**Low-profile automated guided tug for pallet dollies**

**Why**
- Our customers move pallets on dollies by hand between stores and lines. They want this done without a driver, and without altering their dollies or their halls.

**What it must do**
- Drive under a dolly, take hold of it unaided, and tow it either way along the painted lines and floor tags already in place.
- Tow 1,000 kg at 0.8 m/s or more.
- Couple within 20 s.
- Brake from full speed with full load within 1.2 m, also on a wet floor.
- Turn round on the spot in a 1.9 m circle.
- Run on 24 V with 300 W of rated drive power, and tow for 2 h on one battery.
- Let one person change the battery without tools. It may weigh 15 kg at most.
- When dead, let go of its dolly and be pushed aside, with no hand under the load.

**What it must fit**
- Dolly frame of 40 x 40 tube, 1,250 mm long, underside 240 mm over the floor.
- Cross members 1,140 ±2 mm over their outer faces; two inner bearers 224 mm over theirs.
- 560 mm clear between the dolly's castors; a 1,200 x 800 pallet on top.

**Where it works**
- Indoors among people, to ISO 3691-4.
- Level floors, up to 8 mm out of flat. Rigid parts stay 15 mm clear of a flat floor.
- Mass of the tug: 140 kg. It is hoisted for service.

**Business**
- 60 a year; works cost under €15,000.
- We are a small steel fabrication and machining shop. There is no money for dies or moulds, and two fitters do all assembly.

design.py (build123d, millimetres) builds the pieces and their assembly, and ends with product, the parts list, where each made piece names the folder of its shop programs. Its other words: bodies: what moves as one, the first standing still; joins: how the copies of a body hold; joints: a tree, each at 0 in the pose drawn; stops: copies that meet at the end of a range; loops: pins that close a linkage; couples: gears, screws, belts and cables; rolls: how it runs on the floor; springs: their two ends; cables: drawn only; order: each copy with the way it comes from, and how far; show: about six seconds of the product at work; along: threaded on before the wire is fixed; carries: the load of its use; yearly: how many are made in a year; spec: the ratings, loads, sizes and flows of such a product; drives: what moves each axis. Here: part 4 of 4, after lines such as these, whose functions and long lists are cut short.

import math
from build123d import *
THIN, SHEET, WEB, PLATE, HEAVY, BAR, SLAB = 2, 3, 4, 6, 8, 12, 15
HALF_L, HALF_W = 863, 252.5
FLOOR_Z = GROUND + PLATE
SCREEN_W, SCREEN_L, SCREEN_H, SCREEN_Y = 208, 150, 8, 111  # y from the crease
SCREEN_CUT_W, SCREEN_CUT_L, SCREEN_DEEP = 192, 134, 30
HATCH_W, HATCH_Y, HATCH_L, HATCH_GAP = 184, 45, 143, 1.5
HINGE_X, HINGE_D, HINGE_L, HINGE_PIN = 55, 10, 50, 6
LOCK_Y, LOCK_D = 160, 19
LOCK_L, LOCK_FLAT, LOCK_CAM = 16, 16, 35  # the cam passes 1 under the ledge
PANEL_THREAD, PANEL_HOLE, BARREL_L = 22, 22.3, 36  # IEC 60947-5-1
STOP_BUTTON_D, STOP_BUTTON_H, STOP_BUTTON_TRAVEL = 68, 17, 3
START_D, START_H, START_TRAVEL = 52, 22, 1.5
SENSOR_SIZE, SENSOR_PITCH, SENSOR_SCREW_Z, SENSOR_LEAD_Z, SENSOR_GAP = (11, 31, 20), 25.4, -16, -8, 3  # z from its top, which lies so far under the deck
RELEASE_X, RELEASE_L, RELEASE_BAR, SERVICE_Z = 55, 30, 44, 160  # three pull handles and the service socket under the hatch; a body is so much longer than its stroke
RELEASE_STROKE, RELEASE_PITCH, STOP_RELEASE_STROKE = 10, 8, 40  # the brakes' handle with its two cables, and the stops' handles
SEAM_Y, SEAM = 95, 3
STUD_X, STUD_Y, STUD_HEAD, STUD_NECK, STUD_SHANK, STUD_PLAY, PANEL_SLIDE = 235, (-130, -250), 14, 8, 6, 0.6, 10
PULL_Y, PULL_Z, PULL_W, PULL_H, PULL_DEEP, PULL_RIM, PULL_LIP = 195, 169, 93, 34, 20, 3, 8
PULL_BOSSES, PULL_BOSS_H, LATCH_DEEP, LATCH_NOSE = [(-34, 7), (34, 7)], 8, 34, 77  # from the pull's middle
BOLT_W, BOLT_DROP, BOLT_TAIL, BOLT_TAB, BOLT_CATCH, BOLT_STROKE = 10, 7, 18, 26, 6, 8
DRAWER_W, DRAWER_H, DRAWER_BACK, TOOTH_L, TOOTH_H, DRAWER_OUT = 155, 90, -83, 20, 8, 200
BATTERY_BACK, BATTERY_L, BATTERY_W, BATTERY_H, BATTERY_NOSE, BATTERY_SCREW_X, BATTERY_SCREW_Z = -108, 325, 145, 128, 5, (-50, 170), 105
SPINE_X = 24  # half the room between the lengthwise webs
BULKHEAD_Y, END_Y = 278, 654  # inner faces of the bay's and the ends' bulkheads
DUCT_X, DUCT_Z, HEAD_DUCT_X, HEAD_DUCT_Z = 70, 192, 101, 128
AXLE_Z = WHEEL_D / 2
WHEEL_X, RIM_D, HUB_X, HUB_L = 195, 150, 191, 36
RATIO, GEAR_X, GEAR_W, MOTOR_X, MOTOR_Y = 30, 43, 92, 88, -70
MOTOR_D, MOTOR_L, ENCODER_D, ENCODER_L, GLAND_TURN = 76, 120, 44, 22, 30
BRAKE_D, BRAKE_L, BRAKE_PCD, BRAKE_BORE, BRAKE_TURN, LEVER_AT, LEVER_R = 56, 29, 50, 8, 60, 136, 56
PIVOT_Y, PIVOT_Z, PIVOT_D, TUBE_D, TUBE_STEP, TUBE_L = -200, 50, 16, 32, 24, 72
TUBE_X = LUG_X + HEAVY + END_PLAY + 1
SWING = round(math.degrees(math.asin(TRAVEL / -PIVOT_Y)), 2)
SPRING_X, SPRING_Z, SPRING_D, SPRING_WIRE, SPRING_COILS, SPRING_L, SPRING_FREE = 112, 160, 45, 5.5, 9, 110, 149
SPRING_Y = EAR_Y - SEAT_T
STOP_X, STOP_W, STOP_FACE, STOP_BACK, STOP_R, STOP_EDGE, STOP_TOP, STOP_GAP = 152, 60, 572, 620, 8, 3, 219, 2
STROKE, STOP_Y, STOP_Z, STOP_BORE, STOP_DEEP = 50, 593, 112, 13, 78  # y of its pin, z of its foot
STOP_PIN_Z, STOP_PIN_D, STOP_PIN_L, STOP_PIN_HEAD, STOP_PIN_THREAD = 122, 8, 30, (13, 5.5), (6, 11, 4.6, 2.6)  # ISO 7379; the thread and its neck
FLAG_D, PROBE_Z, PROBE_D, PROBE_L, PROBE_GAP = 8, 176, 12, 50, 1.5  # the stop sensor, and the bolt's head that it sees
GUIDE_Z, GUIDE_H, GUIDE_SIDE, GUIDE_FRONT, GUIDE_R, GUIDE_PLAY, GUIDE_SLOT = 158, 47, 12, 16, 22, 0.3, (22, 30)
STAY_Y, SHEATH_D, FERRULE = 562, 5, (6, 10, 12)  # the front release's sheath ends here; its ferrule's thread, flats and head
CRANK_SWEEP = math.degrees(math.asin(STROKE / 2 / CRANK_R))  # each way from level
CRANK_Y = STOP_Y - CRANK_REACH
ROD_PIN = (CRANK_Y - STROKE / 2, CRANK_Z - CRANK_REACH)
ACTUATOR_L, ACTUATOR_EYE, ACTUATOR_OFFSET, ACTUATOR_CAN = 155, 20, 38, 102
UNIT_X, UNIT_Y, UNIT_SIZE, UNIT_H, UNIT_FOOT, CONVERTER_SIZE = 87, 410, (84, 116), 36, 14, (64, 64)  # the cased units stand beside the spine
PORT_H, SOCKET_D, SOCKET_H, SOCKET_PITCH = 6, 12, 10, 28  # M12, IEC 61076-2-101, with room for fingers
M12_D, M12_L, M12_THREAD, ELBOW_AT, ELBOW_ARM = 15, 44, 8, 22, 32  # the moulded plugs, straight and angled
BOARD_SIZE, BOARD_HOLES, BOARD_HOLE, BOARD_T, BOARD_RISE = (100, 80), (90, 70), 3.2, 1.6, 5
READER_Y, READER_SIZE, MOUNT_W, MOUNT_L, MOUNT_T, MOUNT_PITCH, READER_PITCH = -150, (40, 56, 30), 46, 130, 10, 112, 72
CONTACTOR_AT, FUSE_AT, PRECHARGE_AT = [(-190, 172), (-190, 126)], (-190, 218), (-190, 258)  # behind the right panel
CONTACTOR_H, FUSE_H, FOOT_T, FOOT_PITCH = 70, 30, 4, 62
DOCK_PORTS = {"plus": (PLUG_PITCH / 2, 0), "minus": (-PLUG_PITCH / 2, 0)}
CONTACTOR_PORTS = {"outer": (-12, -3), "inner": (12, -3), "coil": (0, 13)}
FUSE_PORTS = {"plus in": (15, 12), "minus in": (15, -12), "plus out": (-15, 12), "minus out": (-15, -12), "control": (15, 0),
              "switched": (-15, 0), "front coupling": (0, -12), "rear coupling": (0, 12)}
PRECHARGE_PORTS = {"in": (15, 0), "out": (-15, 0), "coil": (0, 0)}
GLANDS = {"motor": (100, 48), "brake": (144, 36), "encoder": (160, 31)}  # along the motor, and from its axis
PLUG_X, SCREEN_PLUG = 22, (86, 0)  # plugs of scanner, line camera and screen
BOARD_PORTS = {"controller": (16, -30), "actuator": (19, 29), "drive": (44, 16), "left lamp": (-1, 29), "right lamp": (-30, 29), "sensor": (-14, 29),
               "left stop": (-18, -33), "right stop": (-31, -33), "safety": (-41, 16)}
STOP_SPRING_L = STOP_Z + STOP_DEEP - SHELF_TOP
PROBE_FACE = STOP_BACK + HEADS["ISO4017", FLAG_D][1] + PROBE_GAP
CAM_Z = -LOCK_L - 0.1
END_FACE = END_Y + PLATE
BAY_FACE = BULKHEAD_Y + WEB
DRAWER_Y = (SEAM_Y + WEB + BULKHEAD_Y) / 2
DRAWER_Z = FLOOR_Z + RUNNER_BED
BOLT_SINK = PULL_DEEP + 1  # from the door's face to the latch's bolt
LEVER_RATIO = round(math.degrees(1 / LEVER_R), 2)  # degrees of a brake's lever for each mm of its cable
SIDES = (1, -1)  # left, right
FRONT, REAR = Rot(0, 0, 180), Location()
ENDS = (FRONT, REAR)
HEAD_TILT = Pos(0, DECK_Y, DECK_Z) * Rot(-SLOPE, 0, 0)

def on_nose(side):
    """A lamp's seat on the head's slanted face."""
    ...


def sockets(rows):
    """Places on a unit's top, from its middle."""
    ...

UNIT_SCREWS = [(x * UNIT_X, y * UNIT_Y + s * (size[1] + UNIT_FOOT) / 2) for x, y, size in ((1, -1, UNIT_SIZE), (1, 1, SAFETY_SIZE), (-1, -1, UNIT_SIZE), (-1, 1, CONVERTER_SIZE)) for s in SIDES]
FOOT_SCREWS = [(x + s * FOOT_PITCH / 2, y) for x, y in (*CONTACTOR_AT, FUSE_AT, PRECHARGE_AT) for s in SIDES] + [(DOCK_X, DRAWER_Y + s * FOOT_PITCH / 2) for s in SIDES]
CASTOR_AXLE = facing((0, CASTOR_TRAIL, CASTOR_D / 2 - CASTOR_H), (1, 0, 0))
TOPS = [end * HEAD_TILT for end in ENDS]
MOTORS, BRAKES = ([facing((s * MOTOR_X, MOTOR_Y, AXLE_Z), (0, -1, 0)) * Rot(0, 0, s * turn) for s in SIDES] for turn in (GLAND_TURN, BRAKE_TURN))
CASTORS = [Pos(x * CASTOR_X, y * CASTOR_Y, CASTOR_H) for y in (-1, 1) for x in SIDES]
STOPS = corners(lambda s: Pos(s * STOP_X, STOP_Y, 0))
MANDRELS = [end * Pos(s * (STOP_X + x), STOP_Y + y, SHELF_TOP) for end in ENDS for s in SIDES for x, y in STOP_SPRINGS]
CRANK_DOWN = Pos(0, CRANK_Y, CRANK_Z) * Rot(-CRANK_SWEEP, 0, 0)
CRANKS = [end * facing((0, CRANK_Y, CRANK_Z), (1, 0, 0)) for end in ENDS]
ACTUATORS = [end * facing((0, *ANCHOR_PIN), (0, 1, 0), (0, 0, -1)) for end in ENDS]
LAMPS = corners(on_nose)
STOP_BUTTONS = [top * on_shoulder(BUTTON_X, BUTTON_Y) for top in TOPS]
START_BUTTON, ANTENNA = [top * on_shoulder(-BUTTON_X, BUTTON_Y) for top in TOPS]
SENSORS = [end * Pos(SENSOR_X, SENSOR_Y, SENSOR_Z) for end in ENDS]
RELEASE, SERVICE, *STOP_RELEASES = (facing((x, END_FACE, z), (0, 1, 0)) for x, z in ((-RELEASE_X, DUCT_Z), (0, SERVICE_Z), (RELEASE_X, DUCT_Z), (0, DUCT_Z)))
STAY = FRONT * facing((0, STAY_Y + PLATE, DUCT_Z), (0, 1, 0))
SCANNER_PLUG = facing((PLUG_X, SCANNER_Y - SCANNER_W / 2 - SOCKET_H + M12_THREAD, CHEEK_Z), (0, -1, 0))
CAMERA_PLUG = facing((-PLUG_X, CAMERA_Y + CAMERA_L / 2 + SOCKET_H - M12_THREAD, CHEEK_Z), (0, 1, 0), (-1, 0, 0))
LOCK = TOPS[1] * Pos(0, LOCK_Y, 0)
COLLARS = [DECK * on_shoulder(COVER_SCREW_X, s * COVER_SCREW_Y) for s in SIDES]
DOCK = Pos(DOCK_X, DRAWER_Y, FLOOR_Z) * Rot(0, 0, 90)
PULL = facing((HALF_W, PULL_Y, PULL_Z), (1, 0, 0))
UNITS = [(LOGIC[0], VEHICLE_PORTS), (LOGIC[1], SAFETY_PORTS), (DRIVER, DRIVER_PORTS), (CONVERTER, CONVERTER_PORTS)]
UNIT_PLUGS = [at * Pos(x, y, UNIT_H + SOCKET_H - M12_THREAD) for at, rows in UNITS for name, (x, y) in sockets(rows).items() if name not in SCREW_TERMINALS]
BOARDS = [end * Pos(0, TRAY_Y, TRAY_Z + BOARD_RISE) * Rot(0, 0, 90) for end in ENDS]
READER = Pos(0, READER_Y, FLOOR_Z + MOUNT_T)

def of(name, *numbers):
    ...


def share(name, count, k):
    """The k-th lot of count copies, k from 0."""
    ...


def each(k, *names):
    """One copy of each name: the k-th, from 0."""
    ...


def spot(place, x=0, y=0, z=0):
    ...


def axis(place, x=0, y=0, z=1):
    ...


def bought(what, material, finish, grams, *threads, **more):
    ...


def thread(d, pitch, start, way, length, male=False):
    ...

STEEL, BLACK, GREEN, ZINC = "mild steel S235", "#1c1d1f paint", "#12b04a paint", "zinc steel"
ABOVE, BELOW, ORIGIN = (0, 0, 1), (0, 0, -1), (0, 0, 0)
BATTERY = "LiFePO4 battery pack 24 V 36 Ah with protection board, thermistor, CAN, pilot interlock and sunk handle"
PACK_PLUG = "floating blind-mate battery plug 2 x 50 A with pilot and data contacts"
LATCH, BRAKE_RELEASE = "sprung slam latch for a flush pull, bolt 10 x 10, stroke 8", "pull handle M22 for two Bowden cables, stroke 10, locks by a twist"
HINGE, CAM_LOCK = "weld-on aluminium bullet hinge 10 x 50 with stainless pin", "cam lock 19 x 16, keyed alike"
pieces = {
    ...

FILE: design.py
    "Precharge relay": bought("precharge relay 24 V with 10 ohm 25 W resistor and mirror contact", "PA6-GF30", "black plastic", 70),
    "Fuse box": bought("fuse box with 40 A, 10 A and two 5 A fuses and minus bar", "PA6-GF30", "#b02a20 plastic", 110),
    "Battery plug": bought(PACK_PLUG, "PA6-GF30", "#b02a20 plastic", 80),
    "Plug pin": bought(PACK_PLUG, "brass", "silver", 20),
    "Battery contact": bought(BATTERY, "brass", "silver", 7),
    "Battery": bought(BATTERY, "ABS", "#3a3c3f plastic", 9500,
                      *[thread(5, 0.8, (x, s * (DRAWER_W / 2 - THIN), BATTERY_SCREW_Z - DRAWER_Z - THIN), (0, -s, 0), 10) for s in SIDES for x in BATTERY_SCREW_X]),
    "Pull": bought("flush pull 93 x 34, screwed from behind", "zinc die-cast", "black paint", 75,
                   *[thread(4, 0.7, (x, y, -PULL_DEEP - PULL_BOSS_H), ABOVE, PULL_BOSS_H) for x, y in PULL_BOSSES]),
    "Latch case": bought(LATCH, "PA6-GF30", "black plastic", 70),
    "Latch bolt": bought(LATCH, "zinc die-cast", "black paint", 48),
    "Hinge pin": bought(HINGE, "aluminium with stainless pin", BLACK, 12),
    "Hinge eye": bought(HINGE, "aluminium", BLACK, 4),
    "Lock barrel": bought(CAM_LOCK, "zinc die-cast", "black paint", 16, thread(LOCK_D, 1, ORIGIN, BELOW, LOCK_L, True)),
    "Lock plug": bought(CAM_LOCK, "zinc die-cast", "black paint", 12, thread(4, 0.7, (0, 0, CAM_Z - THIN + 0.2), ABOVE, 7.8)),
    "Lock cam": bought("straight cam 35 x 16 x 2 for a cam lock", ZINC, ZINC, 9),
}

bodies, joints, joins, stops, loops, couples, springs, drives = {"frame": ["Floor plate-1"]}, [], [], [], [], [], [], []


def joint(name, kind, on, copies, at, way, **more):
    bodies[name] = copies
    joints.append({"name": name, "type": kind, "on": on, "moves": name, "at": at, "axis": way, **more})


def join(how, copy, *others):
    joins.extend([copy, other, how] for other in others)


def put(way, travel, *copies):
    return {"put": list(copies), "from": way, "travel": travel}


def group(name, first, *steps):
    return {"group": name, "steps": [{"put": first}, *steps]}


# The frame: MAG fillet welds in a jig, whose pins hold the drilled holes of each pair of waist webs in line
BULKHEADS = ["Front bulkhead-1", "Middle bulkhead-1", "Rear bulkhead-1"]
join("weld", "Floor plate-1", "Side rail-1", *share("Panel stud", 2, 0), *BULKHEADS, *share("Bay web", 2, 0), *share("Waist web", 4, 0), *share("Waist wall", 4, 0), *share("Pivot lug", 4, 0))
join("weld", "Side rail-1", *BULKHEADS)
join("weld", "Front bulkhead-1", *share("Weld nut", 2, 0), *share("Pivot lug", 4, 0))
join("weld", "Floor plate-1", *share("Buffer bracket", 2, 0))
join("weld", "Middle bulkhead-1", "Hold-down-1", "Buffer bracket-1")
join("weld", "Rear bulkhead-1", "Hold-down-2", "Buffer bracket-2")
join("weld", "Cable stay-1", *share("Waist web", 2, 0))
join("weld", "Cover lug-1", "Waist wall-3")
join("weld", "Cover lug-2", "Waist wall-2")
for k, copy in enumerate(BULKHEADS):
    join("snap", copy, *share("Bay grommet", 3, k))
order = [{"put": ["Floor plate-1"]}, put(ABOVE, 220, *BULKHEADS), put(ABOVE, 220, *share("Pivot lug", 4, 0)), put((0, -1, 0), 30, *share("Weld nut", 2, 0)),
         put(ABOVE, 100, *share("Hold-down", 2, 0)), put(ABOVE, 200, *share("Buffer bracket", 2, 0)), put(BELOW, 20, *share("Panel stud", 2, 0)),
         put(ABOVE, 220, *share("Bay web", 2, 0)), put(ABOVE, 220, *share("Waist web", 4, 0)), put((-1, 0, 0), 40, "Side rail-1")]
for copy in share("Bay web", 2, 0):
    join("weld", copy, *BULKHEADS)
for e, end in enumerate(ENDS):
    order.append(put(axis(end, 0, 1, 0), 60, f"End bulkhead-{e + 1}"))
    join("snap", f"End bulkhead-{e + 1}", *share("Head grommet", 2, e))
    join("press", f"End bulkhead-{e + 1}", *share("Head dowel", 2, e))
    join("weld", f"Castor shelf-{2 * e + 2}", f"Sensor tab-{e + 1}")
    for k, s in enumerate(SIDES, 2 * e):
        web, shelf, wall, gusset = each(k, "Waist web", "Castor shelf", "Waist wall", "Guide gusset")
        for copy in (web, wall):
            join("weld", copy, shelf, f"End bulkhead-{e + 1}", BULKHEADS[2 * e])
        join("weld", shelf, f"End bulkhead-{e + 1}", gusset, *share("Spring mandrel", 2, k))
        join("weld", gusset, f"End bulkhead-{e + 1}")
        order += [put(axis(end, s, 0, 0), 260, shelf), put(axis(end, s, 0, 0), 140, wall)]
order += [put(ABOVE, 90, *share("Cover lug", 2, 0)), put(ABOVE, 130, *share("Spring mandrel", 8, 0), *share("Guide gusset", 4, 0), *share("Sensor tab", 2, 0), "Cable stay-1"),
          put((0, -1, 0), 20, *share("Bay grommet", 9, 0)),
          *[put(axis(end, 0, 1, 0), 20, *share("Head grommet", 2, e), *share("Head dowel", 2, e)) for e, end in enumerate(ENDS)],
          put(ABOVE, 200, *share("Buffer", 4, 0)), put(BELOW, 20, *share("Buffer screw", 4, 0))]

# Screws in metal and the stops' pins and flags are set with threadlocker, which is not listed as a join

# The drives. Each motor gives 0.48 N m rated and 1.3 N m at 20 A; the gearbox passes 92% of it. That is 293 N of steady pull, against 180 N
# that roll 1000 kg. Each spring (655 N) and arm put 440 N on their wheel, and leave 440 N on the castors.
# An arm shifts its wheel's load by a quarter of the tyre's force, so at the worst both wheels grip for 590 N on a dry floor
# and 320 N on a wet one. The brakes give 535 to 580 N, and the controller keeps the pull under 500 N: the tyres don't lock on a dry floor, and the
# castors of one end would lift only at 640 N. From 0.94 m/s with 1000 kg the brakes take 0.7 m (wet: 1.0 m). The housing is warmed to take its bearings.
for k, (name, s) in enumerate(zip(("left", "right"), SIDES)):
    out, inward = (s, 0, 0), (-s, 0, 0)
    arm, tube, pad, ear, housing, axle, lever = each(k, "Swing arm", "Pivot tube", "Buffer pad", "Spring ear", "Bearing housing", "Axle", "Brake lever")
    inner, outer, bushes = share("Bearing inner ring", 2, k), share("Bearing outer ring", 2, k), share("Pivot bush", 2, k)
    fixed, spinning = each(k, "Gear case", "Motor stator", "Brake body", "Encoder"), each(k, "Gear input", "Motor rotor", "Brake disc", "Encoder disc")
    joint(f"{name} suspension", "hinge", "frame",
          [arm, tube, pad, ear, housing, *bushes, *outer, *fixed, *share("Housing screw", 4, k), *each(k, "Circlip", "Shaft seal", "Spring seat", "Seat screw")],
          (s * (TUBE_X + TUBE_L / 2), PIVOT_Y, PIVOT_Z), (1, 0, 0), range=[-SWING, SWING])  # the wheel follows bumps and dips
    joint(f"{name} wheel", "hinge", f"{name} suspension",
          [*each(k, "Tyre", "Wheel centre", "Seal ring", "Gear key", "Wheel key", "Wheel washer", "Lock washer", "Wheel bolt", "Gear output"), axle, *inner],
          (s * WHEEL_X, 0, AXLE_Z), (1, 0, 0))
    joint(f"{name} motor", "hinge", f"{name} suspension", spinning, spot(MOTORS[k]), (0, -1, 0))
    joint(f"{name} brake lever", "hinge", f"{name} suspension", [lever], spot(BRAKES[k], 0, 0, LEVER_AT), axis(BRAKES[k], -1, 0, 0), range=[0, RELEASE_STROKE * LEVER_RATIO])
    couples.append({"follows": f"{name} brake lever", "drive": "brake release", "ratio": LEVER_RATIO, "cable": True})
    couples.append({"follows": f"{name} motor", "drive": f"{name} wheel", "ratio": RATIO * s, "between": each(k, "Gear input", "Gear output"), "unit": True})
    drives.append({"joint": f"{name} wheel", "by": each(k, "Motor stator", "Motor rotor"), "rated": 13.2, "peak": 35, "speed": 600, "brake": True})
    stops += [{"joint": f"{name} suspension", "at": angle, "between": [pad, buffer]} for angle, buffer in zip((SWING, -SWING), share("Buffer", 2, k))]
    springs.append({"copy": f"Spring-{k + 1}", "from": ["frame", (s * SPRING_X, SPRING_Y - SPRING_L, SPRING_Z)],
                    "to": [f"{name} suspension", (s * SPRING_X, SPRING_Y, SPRING_Z)]})
    join("weld", arm, tube, pad, ear)
    join("weld", pad, tube)
    join("press", tube, *bushes)
    join("press", axle, *inner)
    join("press", housing, *outer, f"Shaft seal-{k + 1}")
    order += [
        group(f"{name} hub", [axle], put(inward, 100, inner[0], outer[0]), put(out, 70, inner[1], outer[1]), put(inward, 140, housing), put(out, 60, f"Circlip-{k + 1}"),
              put(out, 60, f"Shaft seal-{k + 1}"), put(out, 60, f"Seal ring-{k + 1}"), put((0, 1, 0), 50, *each(k, "Gear key", "Wheel key"))),
        group(f"{name} drive", [arm], put(out, 30, tube), put(ABOVE, 130, pad), put(inward, 30, ear), put(inward, 30, bushes[0]), put(out, 30, bushes[1]),
              put(out, 170, f"@{name} hub"), put(inward, 110, *fixed, *spinning, lever, f"Gear output-{k + 1}"), put(out, 90, *share("Housing screw", 4, k))),
        put(ABOVE, 230, f"@{name} drive"), put(out, 130, f"Pivot pin-{k + 1}"), put(ABOVE, 190, f"Pivot clip-{k + 1}"),
        put(out, 110, *each(k, "Wheel centre", "Tyre")), put(out, 30, f"Wheel washer-{k + 1}"), put(out, 30, f"Lock washer-{k + 1}"), put(out, 40, f"Wheel bolt-{k + 1}"),
        group(f"{name} spring", [f"Spring-{k + 1}"], put((0, 1, 0), 30, f"Spring seat-{k + 1}"), put((0, -1, 0), 30, f"Spring cup-{k + 1}")),
        put(ABOVE, 100, f"@{name} spring"), put((0, 1, 0), 40, f"Seat screw-{k + 1}"),
        group(f"{name} adjuster", [f"Adjusting screw-{k + 1}"], put((0, 1, 0), 80, f"Adjusting nut-{k + 1}")), put((0, -1, 0), 70, f"@{name} adjuster"),
    ]

# A dead tug: three handles under the hatch, which a dolly doesn't cover. The red one opens both brakes; each yellow one draws the stops
# of one end down, with about 110 N (front: 150 N), by swinging their crank back off the actuator's pin. A twist locks each handle out.
joint("brake release", "slide", "frame", ["Release handle-1"], spot(RELEASE), (0, 1, 0), range=[0, RELEASE_STROKE], holds_by=["Release handle-1", "Release body-1"])
for fitting, nut, room in ((["Service socket-1"], 10, 45), (each(1, "Stop release body", "Stop release handle"), 12, 75),
                           (each(0, "Stop release body", "Stop release handle"), 11, 75), (each(0, "Release body", "Release handle"), 9, 45)):
    order += [put((0, 1, 0), room + 15, *fitting), put((0, -1, 0), room, f"Panel nut-{nut}")]
order.append(put(axis(STAY), 20, "Cable ferrule-1"))

# The couplings. The dolly is a ladder frame of 40 x 40 tube, 1250 long and 240 over the floor; its cross members are 1140 +-2 over their outer faces,
# and its two inner bearers 224. Each stop rises into a corner between a cross member and the end of a bearer, and bears flat on both with its
# hardened head: the four hold the dolly by form, with 2 to 6 of play along and 10 to each side, and overlap its frame by 29 (19 on a floor that is 10 out).
# The tug raises its trailing stops behind the dolly, creeps 30 so that they push it, and raises the leading ones.
# Two springs lift each stop, with 33 N over its weight when it is down and 17 N when it is up. The actuator only pulls the stops down, through
# a bell crank whose arms work on their axes; they would jam only at a friction of 0.65 in the guides. A pair that meets the dolly or a hand from
# below waits there with 53 N, a third of one end of an empty dolly, while the actuator's pin runs on out of the hooks; the tug then tries again.
# Each stop's sensor sees its flag only over the last 6 of the rise. The controller keeps curves to 0.125 m/s2, which the tyres hold on a wet floor.
STOP_NAMES = ["front right stop", "front left stop", "rear left stop", "rear right stop"]
for e, (name, end) in enumerate(zip(("front", "rear"), ENDS)):
    ahead, across, back = axis(end, 0, 1, 0), axis(end, 1, 0, 0), axis(end, -1, 0, 0)
    beam, horn, hub, tie, pin, clip, handle = each(e, "Lift beam", "Release horn", "Crank hub", "Hanger tie", "Short pin", "Short pin clip", "Stop release handle")
    cheeks, arms, bushes, hangers, screws, (crank_pin, anchor_pin) = (share(piece, 2, e) for piece in ("Crank cheek", "Lift arm", "Crank bush", "Pin hanger", "Tie screw", "Long pin"))
    actuator, fitted = each(e, "Actuator housing", "Actuator motor", "Actuator rod"), []
    joint(f"{name} hanger", "hinge", "frame", [*hangers, tie, *screws, pin, clip], spot(CRANKS[e]), across)
    joint(f"{name} crank", "hinge", f"{name} hanger", [hub, beam, horn, *arms, *cheeks, *bushes], spot(CRANKS[e]), back, range=[0, 2 * CRANK_SWEEP])  # back off the pin
    joint(f"{name} actuator", "hinge", "frame", actuator[:2], spot(ACTUATORS[e]), across)
    joint(f"{name} actuator rod", "slide", f"{name} actuator", actuator[2:], spot(ACTUATORS[e]), ahead, range=[0, STROKE])
    joint(f"{name} stop release", "slide", "frame", [handle], spot(STOP_RELEASES[e]), (0, 1, 0), range=[0, STOP_RELEASE_STROKE],
          after={f"{name} actuator rod": STROKE}, holds_by=[handle, f"Stop release body-{e + 1}"])
    loops.append({"between": [f"{name} actuator rod", f"{name} hanger"], "at": spot(end, 0, *ROD_PIN), "axis": across})
    couples.append({"follows": f"{name} crank", "drive": f"{name} stop release", "ratio": 2 * CRANK_SWEEP / STOP_RELEASE_STROKE, "cable": True})
    stops.append({"joint": f"{name} crank", "at": 0, "between": [cheeks[0], pin]})
    drives.append({"joint": f"{name} actuator rod", "by": actuator[::2], "rated": 1300, "peak": 1300, "speed": 7, "brake": True})  # no brake, but a screw that locks itself
    join("weld", hub, *cheeks)
    join("weld", beam, horn, *cheeks, *arms)
    join("press", hub, *bushes)
    for k in (2 * e, 2 * e + 1):
        stop, stop_pin, flag, guide, probe = each(k, "Stop", "Stop pin", "Stop flag", "Guide block", "Stop sensor")
        outer_nut, inner_nut = share("Sensor nut", 2, k)
        joint(STOP_NAMES[k], "slide", "frame", [stop, stop_pin, flag], spot(STOPS[k], 0, 0, GUIDE_Z), ABOVE, range=[0, STROKE])
        loops.append({"between": [f"{name} crank", STOP_NAMES[k]], "type": "slot", "at": spot(STOPS[k], 0, 0, STOP_PIN_Z), "axis": across, "along": axis(end * CRANK_DOWN, 0, 1, 0)})
        springs += [{"copy": spring, "from": ["frame", spot(at)], "to": [STOP_NAMES[k], spot(at, 0, 0, STOP_SPRING_L)]} for spring, at in zip(share("Stop spring", 2, k), MANDRELS[2 * k:])]
        order += [group(f"stop sensor {k + 1}", [probe], put(ahead, 30, outer_nut)), put(ahead, 60, f"@stop sensor {k + 1}"), put(-ahead, 30, inner_nut), put(ABOVE, 130, *share("Stop spring", 2, k))]
        fitted += [put(ABOVE, 60, stop), put(back, 50, stop_pin), put(ahead, 20, flag), put(ABOVE, 80, guide)]
    order += [
        group(f"{name} linkage", [hub], put(across, 30, cheeks[0]), put(back, 30, cheeks[1]), put(ABOVE, 30, beam), put(ABOVE, 30, horn), put(BELOW, 30, *arms),
              put(across, 20, bushes[0]), put(back, 20, bushes[1]), put(across, 20, hangers[0]), put(back, 20, hangers[1]), put(ahead, 30, tie),
              put(across, 20, screws[0]), put(back, 20, screws[1]), put(-ahead, 60, *actuator), put(back, 50, pin), put(BELOW, 30, clip), *fitted),
        put(ABOVE, 180, f"@{name} linkage"), put(ahead, 30, *share("Guide screw", 8, e)), put(ABOVE, 170, *share("Eye spacer", 2, e)),
        {"put": [crank_pin], "path": [back * 66, -ahead * 60, (0, 0, 100)]}, {"put": [anchor_pin], "path": [back * 66, (0, 0, 170)]}, put(-ahead, 20, *share("Long pin clip", 2, e)),
        put(ABOVE, 40, f"Dolly sensor-{e + 1}"), put(across, 20, *share("Tab screw", 2, e)),
    ]

for k, name in enumerate(("front left", "front right", "rear left", "rear right")):
    joint(f"{name} swivel", "hinge", "frame", [f"Castor fork-{k + 1}"], spot(CASTORS[k]), ABOVE)
    joint(f"{name} castor", "hinge", f"{name} swivel", [f"Castor wheel-{k + 1}"], spot(CASTORS[k] * CASTOR_AXLE), (1, 0, 0))
    order += [put(BELOW, 110, *each(k, "Castor plate", "Castor fork", "Castor wheel")), put(BELOW, 110, *share("Castor screw", 4, k))]

# The heads: each shell slides on from the end, with 2.5 of play a side, and hangs on its dowels while the bolts go in
for e, (name, end) in enumerate(zip(("front", "rear"), ENDS)):
    ahead, across, back = axis(end, 0, 1, 0), axis(end, 1, 0, 0), axis(end, -1, 0, 0)
    shell, guard, rim = each(e, "Head shell", "Guard plate", "Guard rim")
    cheeks, plugs, lugs = (share(piece, 2, e) for piece in ("Scanner cheek", "Angled plug", "Head lug"))
    join("weld", shell, guard, rim, *lugs)
    join("weld", guard, rim, *lugs)
    order += [
        group(f"{name} sensors", cheeks[:1], put(back, 40, *each(e, "Scanner", "Scanner window", "Scanner display")), put(back, 40, f"Line camera-{e + 1}"),
              put(across, 50, *share("Sensor screw", 4, 2 * e)), put(back, 40, cheeks[1]), put(back, 50, *share("Sensor screw", 4, 2 * e + 1))),
        put(ahead, 40, f"@{name} sensors"), put(ahead, 30, *share("Cheek screw", 4, e)),
        *[{"put": [plug], "path": [ahead * -s * (M12_THREAD + 1), across * s * 60]} for plug, s in zip(plugs, SIDES)],
        group(f"{name} head", [shell], put(BELOW, 40, guard), put(BELOW, 40, rim), put(-ahead, 50, *lugs),
              *[step for k in (2 * e, 2 * e + 1) for step in (put(axis(LAMPS[k]), 50, *each(k, "Lamp body", "Lamp lens")), put(-axis(LAMPS[k]), 45, f"Panel nut-{k + 1}"))]),
        put(ahead, 240, f"@{name} head"), put(ahead, 25, *share("Head bolt", 4, e)),
    ]

# The electrics, the battery's way and the side panels
order += [
    put(ABOVE, 200, "Reader mount-1"), put(ABOVE, 200, "Tag reader-1", *share("Mount screw", 2, 0)), put(ABOVE, 200, *share("Reader screw", 2, 0)),
    put(ABOVE, 200, *share("Contactor", 2, 0), *each(0, "Fuse box", "Precharge relay", "Vehicle controller", "Safety controller", "Motor controller", "Converter")),
    put(ABOVE, 200, "Battery plug-1", *share("Plug pin", 2, 0)), put(ABOVE, 200, *share("Foot screw", len(FOOT_SCREWS + UNIT_SCREWS), 0)),
]
for e, name in enumerate(("front", "rear")):
    tray = f"Board tray-{e + 1}"
    join("press", tray, *share("Standoff", 4, e))
    order += [put(ABOVE, 200, *share("Post", 4, e)),
              group(f"{name} board", [tray], put(BELOW, 20, *share("Standoff", 4, e)), put(ABOVE, 20, f"Relay board-{e + 1}"), put(ABOVE, 40, *share("Board screw", 4, e))),
              put(ABOVE, 100, f"@{name} board"), put(ABOVE, 100, *share("Tray screw", 4, e))]
join("press", "Left panel-1", *share("Clinch nut", 2, 0))  # they are pressed in before the panel is coated; the order leaves coating out
order += [
    put(ABOVE, 160, *share("Straight plug", len(UNIT_PLUGS), 0)), put((1, 0, 0), 30, *share("Battery buffer", 2, 0)),
    put((1, 0, 0), 380, *share("Runner", 2, 0)), put(ABOVE, 200, *share("Runner screw", 6, 0)),
    group("left panel", ["Left panel-1"], put((0, -1, 0), 20, *share("Clinch nut", 2, 0))), {"put": ["@left panel"], "path": [(0, -PANEL_SLIDE, 0), (60, 0, 0)]},
    put((0, 1, 0), 20, *share("Return screw", 2, 0)), put((-1, 0, 0), 60, "Right panel-1"), put((-1, 0, 0), 20, *share("Rail screw", 4, 0)),
]

# The battery. The latch's bolt stands in the rear bulkhead, and holds the 12 kg against any knock. With it slid back, 25 N for the runners
# and 30 N for the plug draw the drawer out. It shuts on two buffers of 1000 N/mm each: a slam at 0.5 m/s (1.5 J) sinks 1.2 into them
# with 2.5 kN, and the plug stands 4 clear. The pack is charged outside the tug.
join("weld", "Battery drawer-1", "Battery door-1")
joint("battery drawer", "slide", "frame",
      [*each(0, "Battery drawer", "Battery door", "Pull", "Latch case", "Battery"), *share("Latch screw", 2, 0), *share("Battery contact", 2, 0), *share("Battery screw", 4, 0)],
      (0, DRAWER_Y, DRAWER_Z), (1, 0, 0), range=[0, BATTERY_L + 55], comes_out=True, after={"battery latch": BOLT_STROKE}, holds_by=["Latch bolt-1", "Rear bulkhead-1"])
joint("battery latch", "slide", "battery drawer", ["Latch bolt-1"], spot(PULL, 0, -BOLT_DROP, -BOLT_SINK), (0, -1, 0), range=[0, BOLT_STROKE])
stops.append({"joint": "battery drawer", "at": 0, "between": ["Battery-1", "Battery buffer-1"]})
order += [group("battery", ["Battery drawer-1"], put((1, 0, 0), 60, "Battery door-1"), put((1, 0, 0), 40, "Pull-1"),
                put((-1, 0, 0), 40, "Latch case-1", "Latch bolt-1"), put((-1, 0, 0), 20, *share("Latch screw", 2, 0)),
                put((-1, 0, 0), 350, "Battery-1", *share("Battery contact", 2, 0)),
                put((0, 1, 0), 20, *share("Battery screw", 2, 0)), put((0, -1, 0), 20, *share("Battery screw", 2, 1))),
          put((1, 0, 0), 400, "@battery")]

# The top cover: its seams are welded from inside and ground flush
SKIRTS, NORMALS = ["Left front skirt-1", "Right skirt-1", "Left rear skirt-1"], [axis(top) for top in TOPS]
join("weld", "Deck-1", "Front top-1", "Rear top-1", *SKIRTS)
join("weld", "Head skirt-1", "Front top-1", *SKIRTS[:2])
join("weld", "Head skirt-2", "Rear top-1", *SKIRTS[1:])
join("weld", "Rear top-1", "Hatch ledge-1", *share("Hinge pin", 2, 0))
join("weld", "Hatch-1", *share("Hinge eye", 2, 0))
HATCH_OPEN = 185
joint("hatch", "hinge", "frame", ["Hatch-1", *share("Hinge eye", 2, 0), "Lock barrel-1", "Lock nut-1"], spot(TOPS[1], 0, HATCH_Y, HINGE_D / 2), (1, 0, 0),
      range=[0, HATCH_OPEN], after={"hatch lock": 90}, holds_by="hand")
joint("hatch lock", "hinge", "hatch", each(0, "Lock plug", "Lock cam", "Cam screw"), spot(LOCK), NORMALS[1], range=[0, 90])
stops += [{"joint": "hatch", "at": 0, "between": ["Hatch-1", "Hatch ledge-1"]}, {"joint": "hatch", "at": HATCH_OPEN, "between": ["Lock barrel-1", "Deck-1"]}]
for e, name in enumerate(("front", "rear")):
    joint(f"{name} stop button", "slide", "frame", [f"Stop button cap-{e + 1}"], spot(STOP_BUTTONS[e]), -axis(STOP_BUTTONS[e]), range=[0, STOP_BUTTON_TRAVEL])
joint("start button", "slide", "frame", ["Start button cap-1"], spot(START_BUTTON), -axis(START_BUTTON), range=[0, START_TRAVEL])
FITTINGS = [(each(0, "Stop button", "Stop button cap"), "Panel nut-5", STOP_BUTTONS[0]), (each(1, "Stop button", "Stop button cap"), "Panel nut-6", STOP_BUTTONS[1]),
            (each(0, "Start button", "Start button ring", "Start button cap"), "Panel nut-7", START_BUTTON), (["Antenna-1"], "Panel nut-8", ANTENNA),
            (["Lock barrel-1", "Lock plug-1"], "Lock nut-1", LOCK)]
order += [
    group("cover", ["Deck-1"], put((0, -1, 0), 40, "Front top-1"), put((0, 1, 0), 40, "Rear top-1"), put(BELOW, 50, *SKIRTS), put(BELOW, 50, *share("Head skirt", 2, 0)),
          put(-NORMALS[1], 50, "Hatch ledge-1"), put(NORMALS[1], 30, "Hatch-1"), *[put(NORMALS[1], 30, *each(k, "Hinge pin", "Hinge eye")) for k in (0, 1)],
          *[step for unit, nut, at in FITTINGS for step in (put(axis(at), 60, *unit), put(-axis(at), 60, nut))],
          put(-NORMALS[1], 30, "Lock cam-1"), put(-NORMALS[1], 30, "Cam screw-1"), put(NORMALS[0], 60, *each(0, "Screen case", "Screen foil", "Screen glass")),
          put(-NORMALS[0], 60, *share("Screen strap", 2, 0)), put(-NORMALS[0], 30, *share("Screen screw", 4, 0))),
    put(ABOVE, 90, "@cover"), put((-1, 0, 0), 20, *of("Rail screw", 5, 6)),
    put(axis(COLLARS[0]), 20, *share("Screw collar", 2, 0)), put(axis(COLLARS[0]), 30, *share("Cover screw", 2, 0)),
]


# The harness

def cable(d, finish, *way, start=("frame",), finishes_on="frame", bend=3.5):
    """A cable that runs straight from corner to corner and bends at so many diameters; its first points lie on the bodies in start."""
    way = [Vector(*p) for p in way]
    runs = [(b - a).normalized() for a, b in zip(way, way[1:])]
    points = [(way[0], runs[0])]
    for at, before, after in zip(way[1:], runs, runs[1:]):
        back = bend * d * math.tan(math.radians(before.get_angle(after)) / 2)
        if back > 0.2:
            points += [(at - before * back, before), (at + after * back, after)]
    through = [[start[k] if k < len(start) else "frame", *point] for k, point in enumerate(points)]
    return {"d": d, "finish": finish, "through": [*through, [finishes_on, way[-1], runs[-1]]]}


def down_to(port, z):
    return [(port.X, port.Y, z), port]


def up_from(port, z):
    return down_to(port, z)[::-1]


def ports(place, places, z):
    return {name: spot(place, x, y, z) for name, (x, y) in places.items()}


def unit_ports(place, rows):
    return ports(place, sockets(rows), UNIT_H + SOCKET_H)

def out_of_head(end, lead, x, z, fly):
    """From a fitting's lead through the end bulkhead's grommet, inward between the dolly sensor and the handles, and over the crank."""
    side = math.copysign(1, tuple(lead[-1])[0])
    x, z, inner = side * HEAD_DUCT_X + x, HEAD_DUCT_Z + z, side * INNER_X + x
    return [spot(end, *p) for p in (*lead, (x, END_FACE + 22, z), (x, END_Y - 14, z), (inner, STOP_Y, fly), (inner, CRANK_Y - 20, fly))]


def along_bay(x, z, way=1):
    return [(x, -way * (BAY_FACE + 22), z), (x, way * (BAY_FACE + 22), z)]


def forward(x, z):
    """From over the contactors to the front waist."""
    return [(x, SEAM_Y + 30, z), along_bay(x, z)[0]]


def rearward(x, z):
    return [(x, BULKHEAD_Y - 25, z), along_bay(x, z)[1]]


def tail(place, length=BARREL_L, straight=30):
    return [spot(place, 0, 0, -length), spot(place, 0, 0, -length - straight)]


VEHICLE, SAFETY, DRIVE, DCDC = (unit_ports(*unit) for unit in UNITS)
RELAYS = [ports(at, BOARD_PORTS, BOARD_T + 1) for at in BOARDS]
PACK = ports(DOCK, {**DOCK_PORTS, "data": (0, 0)}, CONTACTOR_H + PORT_H)
FUSE, PRECHARGE = (ports(Pos(*at, FLOOR_Z), places, FUSE_H + PORT_H) for at, places in ((FUSE_AT, FUSE_PORTS), (PRECHARGE_AT, PRECHARGE_PORTS)))
SWITCH = [ports(Pos(x, y, FLOOR_Z), CONTACTOR_PORTS, CONTACTOR_H + PORT_H) for x, y in CONTACTOR_AT]
LOW, MID, HIGH, PITCH = DUCT_Z - 6, DUCT_Z, DUCT_Z + 6, 6  # lanes in a grommet
INNER_X, UNDER_LANES = 78, DUCT_Z - 16  # x of the heads' leads over the crank, and z of those that stay in their waist
RED, DARK, YELLOW, GREY, ORANGE = "red rubber", "black rubber", "yellow rubber", "grey rubber", "orange rubber"
SCANNER_LEAD, CAMERA_LEAD = ([spot(at, x, 0, ELBOW_AT) for x in (ELBOW_ARM, HEAD_DUCT_X - PITCH - PLUG_X)] for at in (SCANNER_PLUG, CAMERA_PLUG))
BUTTON_LOOP, SCREEN_LOOP = [(215, 745, 106), (235, 700, 106)], [(160, 758, 152), (160, 714, 152), (HEAD_DUCT_X - PITCH, 714, 152)]  # above the scanner's plane
STOP_LEAD, KNOB_LEAD = ([*tail(at, straight=62), *[(s * x, y, z) for x, y, z in BUTTON_LOOP]] for at, s in zip((STOP_BUTTONS[1], ANTENNA), SIDES))
SCREEN_LEAD = tail(HEAD_TILT * Pos(SCREEN_PLUG[0], SCREEN_Y + SCREEN_PLUG[1], 0), SCREEN_DEEP + PORT_H) + SCREEN_LOOP
PROBE_END = PROBE_FACE + PROBE_L + PORT_H
FAN_Y, TURN_Y = BAY_FACE + 22, STAY_Y + 54  # the Bowden cables fan out behind the bay; the front one turns back before the end bulkhead
WIRE_D, SHEATH_BEND, NIPPLE_D = 2, 27, 8
HORNS = [spot(end, 0, CRANK_Y + STOP_RELEASE_STROKE / 2, DUCT_Z) for end in ENDS]
NIPPLES = [[spot(end, 0, CRANK_Y - STOP_RELEASE_STROKE / 2 - PLATE / 2 - k * NIPPLE_D, DUCT_Z) for k in (0, 1)] for end in ENDS]
SHEATH = [spot(STAY, 0, 0, 3), *[spot(FRONT, x, y, MID) for x, y in ((0, TURN_Y), (RELEASE_X, TURN_Y), (RELEASE_X, CRANK_Y - 30))],
          (-PITCH, -FAN_Y, LOW), (-PITCH, READER_Y + 25, LOW), (0, MOTOR_Y, LOW), (0, FAN_Y, LOW), (RELEASE_X, CRANK_Y - 30, MID),
          spot(STOP_RELEASES[0], 0, 0, 3 - RELEASE_L - STOP_RELEASE_STROKE)]

# Rails and what hangs on them
#   Battery, 24 V, 40 A: pack > plug > 40 A fuse > contactors 1 and 2 in series, on 6 mm2; minus by the fuse box's bar. The pack is live only
#     while the plug's pilot contacts are made, so drawing it isolates the tug without an arc; its CAN goes to the vehicle controller.
#   Switched, 24 V, behind both contactors: all four drives. The precharge relay bridges contactor 2 through 10 ohm (2.6 A) for 0.3 s before it closes.
#     Wheel motors, 8 A rated and 20 A peak each: the motor controller's two channels, 2 x 1.5 mm2. Encoders: its inputs.
#     Actuators, 2 A running and 6 A starting each: back through the fuse box (5 A each) to the relay contacts on their boards, 2 x 1 mm2.
#   Control, 24 V, 8 A (3.5 A drawn at most): fuse box (10 A) > converter > safety controller and vehicle controller.
#     The start button's contact switches the converter on, and needs no supply; with it off, the contactors are open and the brakes on.
#     Safety controller, 25 inputs: stop buttons and scanners (8), three mirror contacts (3), the brakes' release switches (2), safe speed and
#     direction from the motor controller (4), and by way of the relay boards each stop's sensor (4) and both outputs of each dolly sensor (4).
#     12 outputs: three coils (3), the brakes, 0.4 A each (2), safe torque off (2), the ramp request (1) and each scanner's field set (4).
#     A stop's input is high only while it is up, and must fall at every lowering: it tows only with all four high, and stops if one falls.
#     The dolly sensors see the ends of a coupled dolly's bearers; one output is high for a dolly and the other for none, and two alike are a fault.
#     The bare tug's short field is taken only while both say none and no stop is up; else it is long and wide, and narrow only at creep speed.
#     A stop button opens both contactors and drops the brakes at once. A scanner first has the motors ramp down, and does the same after 2 s at most.
#     A mirror contact that stays open, or a released brake, bars the restart. A stop is reset by releasing the button and confirming on the screen.
#     Vehicle controller: screen, line cameras, tag reader, antenna, service socket, the bus to the safety controller, the bus and logic supply
#     of the motor controller, and both relay boards.
#     Each relay board (1.1 A self-resetting fuse): two relay coils, two lamps, a buzzer, the dolly sensor and two stop sensors. The tug drives
#     only with both actuators at an end.
# The five leads to the cover have loops, so that it lifts 150 before they are unplugged. Cable ties at grommets and trays are left out
cables = [
    cable(6, RED, *up_from(PACK["plus"], 132), *down_to(FUSE["plus in"], 132)),
    cable(6, DARK, *up_from(PACK["minus"], 142), *down_to(FUSE["minus in"], 142)),
    cable(6, RED, *up_from(FUSE["plus out"], 132), *down_to(SWITCH[0]["outer"], 132)),
    cable(6, RED, *up_from(SWITCH[0]["inner"], 132), *down_to(SWITCH[1]["inner"], 132)),
    cable(3, RED, *up_from(SWITCH[0]["inner"], 150), *down_to(PRECHARGE["in"], 150)),
    cable(3, RED, *up_from(PRECHARGE["out"], 156), *down_to(SWITCH[1]["outer"], 156)),
    cable(4, RED, *up_from(SWITCH[1]["outer"], 146), *down_to(FUSE["switched"], 146)),
    cable(6, RED, *up_from(SWITCH[1]["outer"], HIGH), *forward(-DUCT_X - 7, HIGH), *down_to(DRIVE["plus"], HIGH)),
    cable(6, DARK, *up_from(FUSE["minus out"], MID - 1), *forward(-DUCT_X - 7, MID - 1), *down_to(DRIVE["minus"], MID - 1)),
    cable(5, ORANGE, *up_from(FUSE["front coupling"], LOW - 1), *forward(-DUCT_X - PITCH, LOW - 1), *down_to(RELAYS[0]["drive"], LOW - 1)),
    cable(5, ORANGE, *up_from(FUSE["rear coupling"], LOW), *rearward(-DUCT_X - PITCH, LOW), *down_to(RELAYS[1]["drive"], LOW)),
    cable(5, RED, *up_from(FUSE["control"], MID), *rearward(-DUCT_X - PITCH, MID), *down_to(DCDC["input"], MID)),
    cable(4, GREY, *up_from(PACK["data"], LOW - 1), *forward(PITCH - DUCT_X, LOW - 1), *down_to(VEHICLE["battery"], LOW - 1)),
    *[cable(4, YELLOW, *up_from(coil["coil"], z), *rearward(PITCH - DUCT_X, z), *down_to(SAFETY[name], z))
      for coil, name, z in ((SWITCH[0], "coil 1", LOW), (SWITCH[1], "coil 2", HIGH), (PRECHARGE, "precharge", MID))],
    cable(5, RED, *up_from(DCDC["safety"], UNDER_LANES), *down_to(SAFETY["supply"], UNDER_LANES)),
    cable(5, RED, *up_from(DCDC["vehicle"], MID), *along_bay(-PITCH, MID, -1), *down_to(VEHICLE["supply"], MID)),
    cable(5, GREY, *up_from(SAFETY["vehicle"], LOW), *along_bay(DUCT_X + PITCH, LOW, -1), *down_to(VEHICLE["safety"], LOW)),
    cable(5, YELLOW, *up_from(SAFETY["driver"], HIGH), *along_bay(0, HIGH, -1), *down_to(DRIVE["safety"], HIGH)),
    cable(5, GREY, *up_from(RELAYS[1]["controller"], MID), *along_bay(PITCH, MID, -1), *down_to(VEHICLE["rear board"], MID)),
    cable(5, GREY, *up_from(RELAYS[0]["controller"], UNDER_LANES), *down_to(VEHICLE["front board"], UNDER_LANES)),
    cable(5, YELLOW, *up_from(RELAYS[0]["safety"], LOW), *along_bay(DUCT_X - PITCH, LOW), *down_to(SAFETY["front board"], LOW)),
    cable(5, YELLOW, *up_from(RELAYS[1]["safety"], UNDER_LANES - PITCH), *down_to(SAFETY["rear board"], UNDER_LANES - PITCH)),
    cable(5, GREY, *up_from(DRIVE["vehicle"], LOW), *down_to(VEHICLE["driver"], LOW)),
    cable(5, GREY, *up_from(spot(READER, 0, 0, READER_SIZE[2] + PORT_H), LOW), along_bay(0, LOW)[0], *down_to(VEHICLE["reader"], LOW)),
    cable(5, GREY, *tail(SERVICE, straight=15), (SPINE_X + 12, STAY_Y, UNDER_LANES + 2), (SPINE_X + 12, CRANK_Y - 30, UNDER_LANES + 2), *along_bay(DUCT_X, MID, -1), *down_to(VEHICLE["service"], MID)),
    cable(5, YELLOW, *out_of_head(FRONT, SCANNER_LEAD, -PITCH, -PITCH, HIGH), *along_bay(DUCT_X + PITCH, HIGH), *down_to(SAFETY["front scanner"], HIGH)),
    cable(5, YELLOW, *out_of_head(REAR, SCANNER_LEAD, -PITCH, -PITCH, LOW), *down_to(SAFETY["rear scanner"], LOW)),
    cable(5, YELLOW, *out_of_head(FRONT, STOP_LEAD, PITCH, PITCH, MID), *along_bay(DUCT_X + PITCH, MID), *down_to(SAFETY["front stop"], MID)),
    cable(5, YELLOW, *out_of_head(REAR, STOP_LEAD, PITCH, PITCH, MID), *down_to(SAFETY["rear stop"], MID)),
    cable(5, YELLOW, *out_of_head(FRONT, KNOB_LEAD, -PITCH, PITCH, HIGH), *along_bay(-PITCH, HIGH), *down_to(DCDC["switch"], HIGH)),
    cable(5, DARK, *out_of_head(REAR, KNOB_LEAD, -PITCH, PITCH, HIGH), *along_bay(PITCH, HIGH, -1), *down_to(VEHICLE["antenna"], HIGH)),
    cable(5, GREY, *out_of_head(FRONT, CAMERA_LEAD, PITCH, -PITCH, LOW), *down_to(VEHICLE["front camera"], LOW)),
    cable(5, GREY, *out_of_head(REAR, CAMERA_LEAD, PITCH, -PITCH, MID), *along_bay(0, MID, -1), *down_to(VEHICLE["rear camera"], MID)),
    cable(5, GREY, *out_of_head(FRONT, SCREEN_LEAD, -PITCH, PITCH, LOW), *down_to(VEHICLE["screen"], LOW)),
    # The stops' releases. Each wire runs on through its horn to a nipple: the horn slides along it while the actuator works, and meets the nipple when the stops are up
    cable(WIRE_D, "steel", HORNS[0], spot(STAY, 0, 0, -PLATE - 2), *SHEATH, start=["front crank"], finishes_on="front stop release", bend=SHEATH_BEND / WIRE_D),
    cable(SHEATH_D, DARK, *SHEATH, bend=SHEATH_BEND / SHEATH_D),
    cable(WIRE_D, "steel", HORNS[1], spot(STOP_RELEASES[1], 0, 0, 3 - RELEASE_L - STOP_RELEASE_STROKE), start=["rear crank"], finishes_on="rear stop release"),
    *[cable(WIRE_D, "steel", nipple[1], horn, finishes_on=f"{name} crank") for name, nipple, horn in zip(("front", "rear"), NIPPLES, HORNS)],
    *[cable(NIPPLE_D, "brass", *nipple) for nipple in NIPPLES],
]
for e, (name, end) in enumerate(zip(("front", "rear"), ENDS)):
    plug = spot(ACTUATORS[e], -ACTUATOR_OFFSET, 0, ACTUATOR_CAN + PORT_H)
    rise = plug + axis(end, 0, 1, 0) * 36
    lead = [spot(SENSORS[e], 0, -SENSOR_SIZE[1] / 2 - way, SENSOR_LEAD_Z) for way in (PORT_H, 40)]
    for side, s in zip(("left", "right"), SIDES):
        probe = [(s * x, y, z) for x, y, z in ((STOP_X, PROBE_END, PROBE_Z), (STOP_X, PROBE_END + 24, PROBE_Z), (HEAD_DUCT_X, PROBE_END + 24, HEAD_DUCT_Z))]
        cables += [cable(4, DARK, *out_of_head(end, tail(on_nose(s), straight=20), s * PITCH, -PITCH, UNDER_LANES + 4), *down_to(RELAYS[e][f"{side} lamp"], UNDER_LANES)),
                   cable(3, DARK, *out_of_head(end, probe, 0, 0, UNDER_LANES + 4), *down_to(RELAYS[e][f"{side} stop"], UNDER_LANES))]
    cables += [cable(4, DARK, *lead, *down_to(RELAYS[e]["sensor"], UNDER_LANES)),
               cable(5, ORANGE, plug, rise, (rise.X, rise.Y, UNDER_LANES), *down_to(RELAYS[e]["actuator"], UNDER_LANES), start=[f"{name} actuator"] * 2)]
for k, (name, s) in enumerate(zip(("left", "right"), SIDES)):
    arm = f"{name} suspension"
    for part, at, d, finish, x, z, port in (("motor", MOTORS, 7, ORANGE, -7, MID + 2, DRIVE), ("brake", BRAKES, 4, YELLOW, -1, HIGH + 3, SAFETY),
                                            ("encoder", MOTORS, 4, GREY, -1, LOW - 2, DRIVE)):
        along, radius = GLANDS[part]
        gland_end, lane = spot(at[k], 0, radius, along), s * (DUCT_X + x)
        cables.append(cable(d, finish, gland_end, spot(at[k], 0, max(radius + 12, 54), along), (lane, gland_end.Y, z), along_bay(lane, z)[port is SAFETY],
                            *down_to(port[f"{name} {part}"], z), start=[arm] * 2))
    # The Bowden cable of the brake's release runs along the spine
    cables.append(cable(SHEATH_D, DARK, *[spot(BRAKES[k], 0, LEVER_R, z) for z in (LEVER_AT - 1.5, MOTOR_L - 24)], (s * PITCH, -120, 130), (s * PITCH, 0, LOW), (s * PITCH, FAN_Y, LOW),
                        *[spot(RELEASE, s * RELEASE_PITCH / 2, 0, z - RELEASE_L - RELEASE_STROKE) for z in (-120, 3)], start=[f"{name} brake lever", arm], finishes_on="brake release"))

SKID_N = 1130  # twice what the brakes can do, since a dolly that stands askew bears on one stop and meets a threshold
KNOCK_N = 2500  # on one stop, when full braking closes 6 of play: 2.8 J into the give of stop, guide and dolly
SIDE_N = 600  # on one stop: all that the tyres hold across
RELEASE_N = 820  # two stops' springs and the friction (0.3) at their guides and faces, when they go down with the braking load still on them

product = {
    "name": "Under-ride guided tug",
    "yearly": 60,
    "pieces": pieces,
    "bodies": bodies,
    "joins": joins,
    "joints": joints,
    "stops": stops,
    "loops": loops,
    "couples": couples,
    "springs": springs,
    "drives": drives,
    "rolls": {"along": [0, -1, 0], "wheels": [["left wheel", "Tyre-1"], ["right wheel", "Tyre-2"],
                                               *[[f"{name} castor", f"Castor wheel-{k}"] for k, name in enumerate(("front left", "front right", "rear left", "rear right"), 1)]]},
    "cables": cables,
    "order": order,
    "carries": [{"on": ["Stop-3"], "newtons": SKID_N, "way": [0, 1, 0]}],
    "spec": {"size": [2 * HALF_W, 2 * HALF_L, None], "grams": 140000, "volts": 24, "watts": 300,
             "work": [{"drive": f"{name} actuator rod", "by": "motor", "out": f"{name} left stop", "travel": STROKE, "newtons": RELEASE_N, "rated": 1300}
                      for name in ("front", "rear")],
             "loads": [{"on": "Stop-3", "newtons": KNOCK_N, "way": [0, 1, 0]}, {"on": "Stop-3", "newtons": SIDE_N, "way": [1, 0, 0]}]},
    "show": [
        {"move": {"roll": 500}, "seconds": 1.2},
        {"move": {"rear actuator rod": STROKE}, "seconds": 0.9},
        {"move": {"roll": 530}, "seconds": 0.4},
        {"move": {"front actuator rod": STROKE}, "seconds": 0.9},
        {"move": {"roll": 1300}, "seconds": 1.7},
        {"move": {"front actuator rod": 0, "rear actuator rod": 0}, "seconds": 0.9},
    ],
}
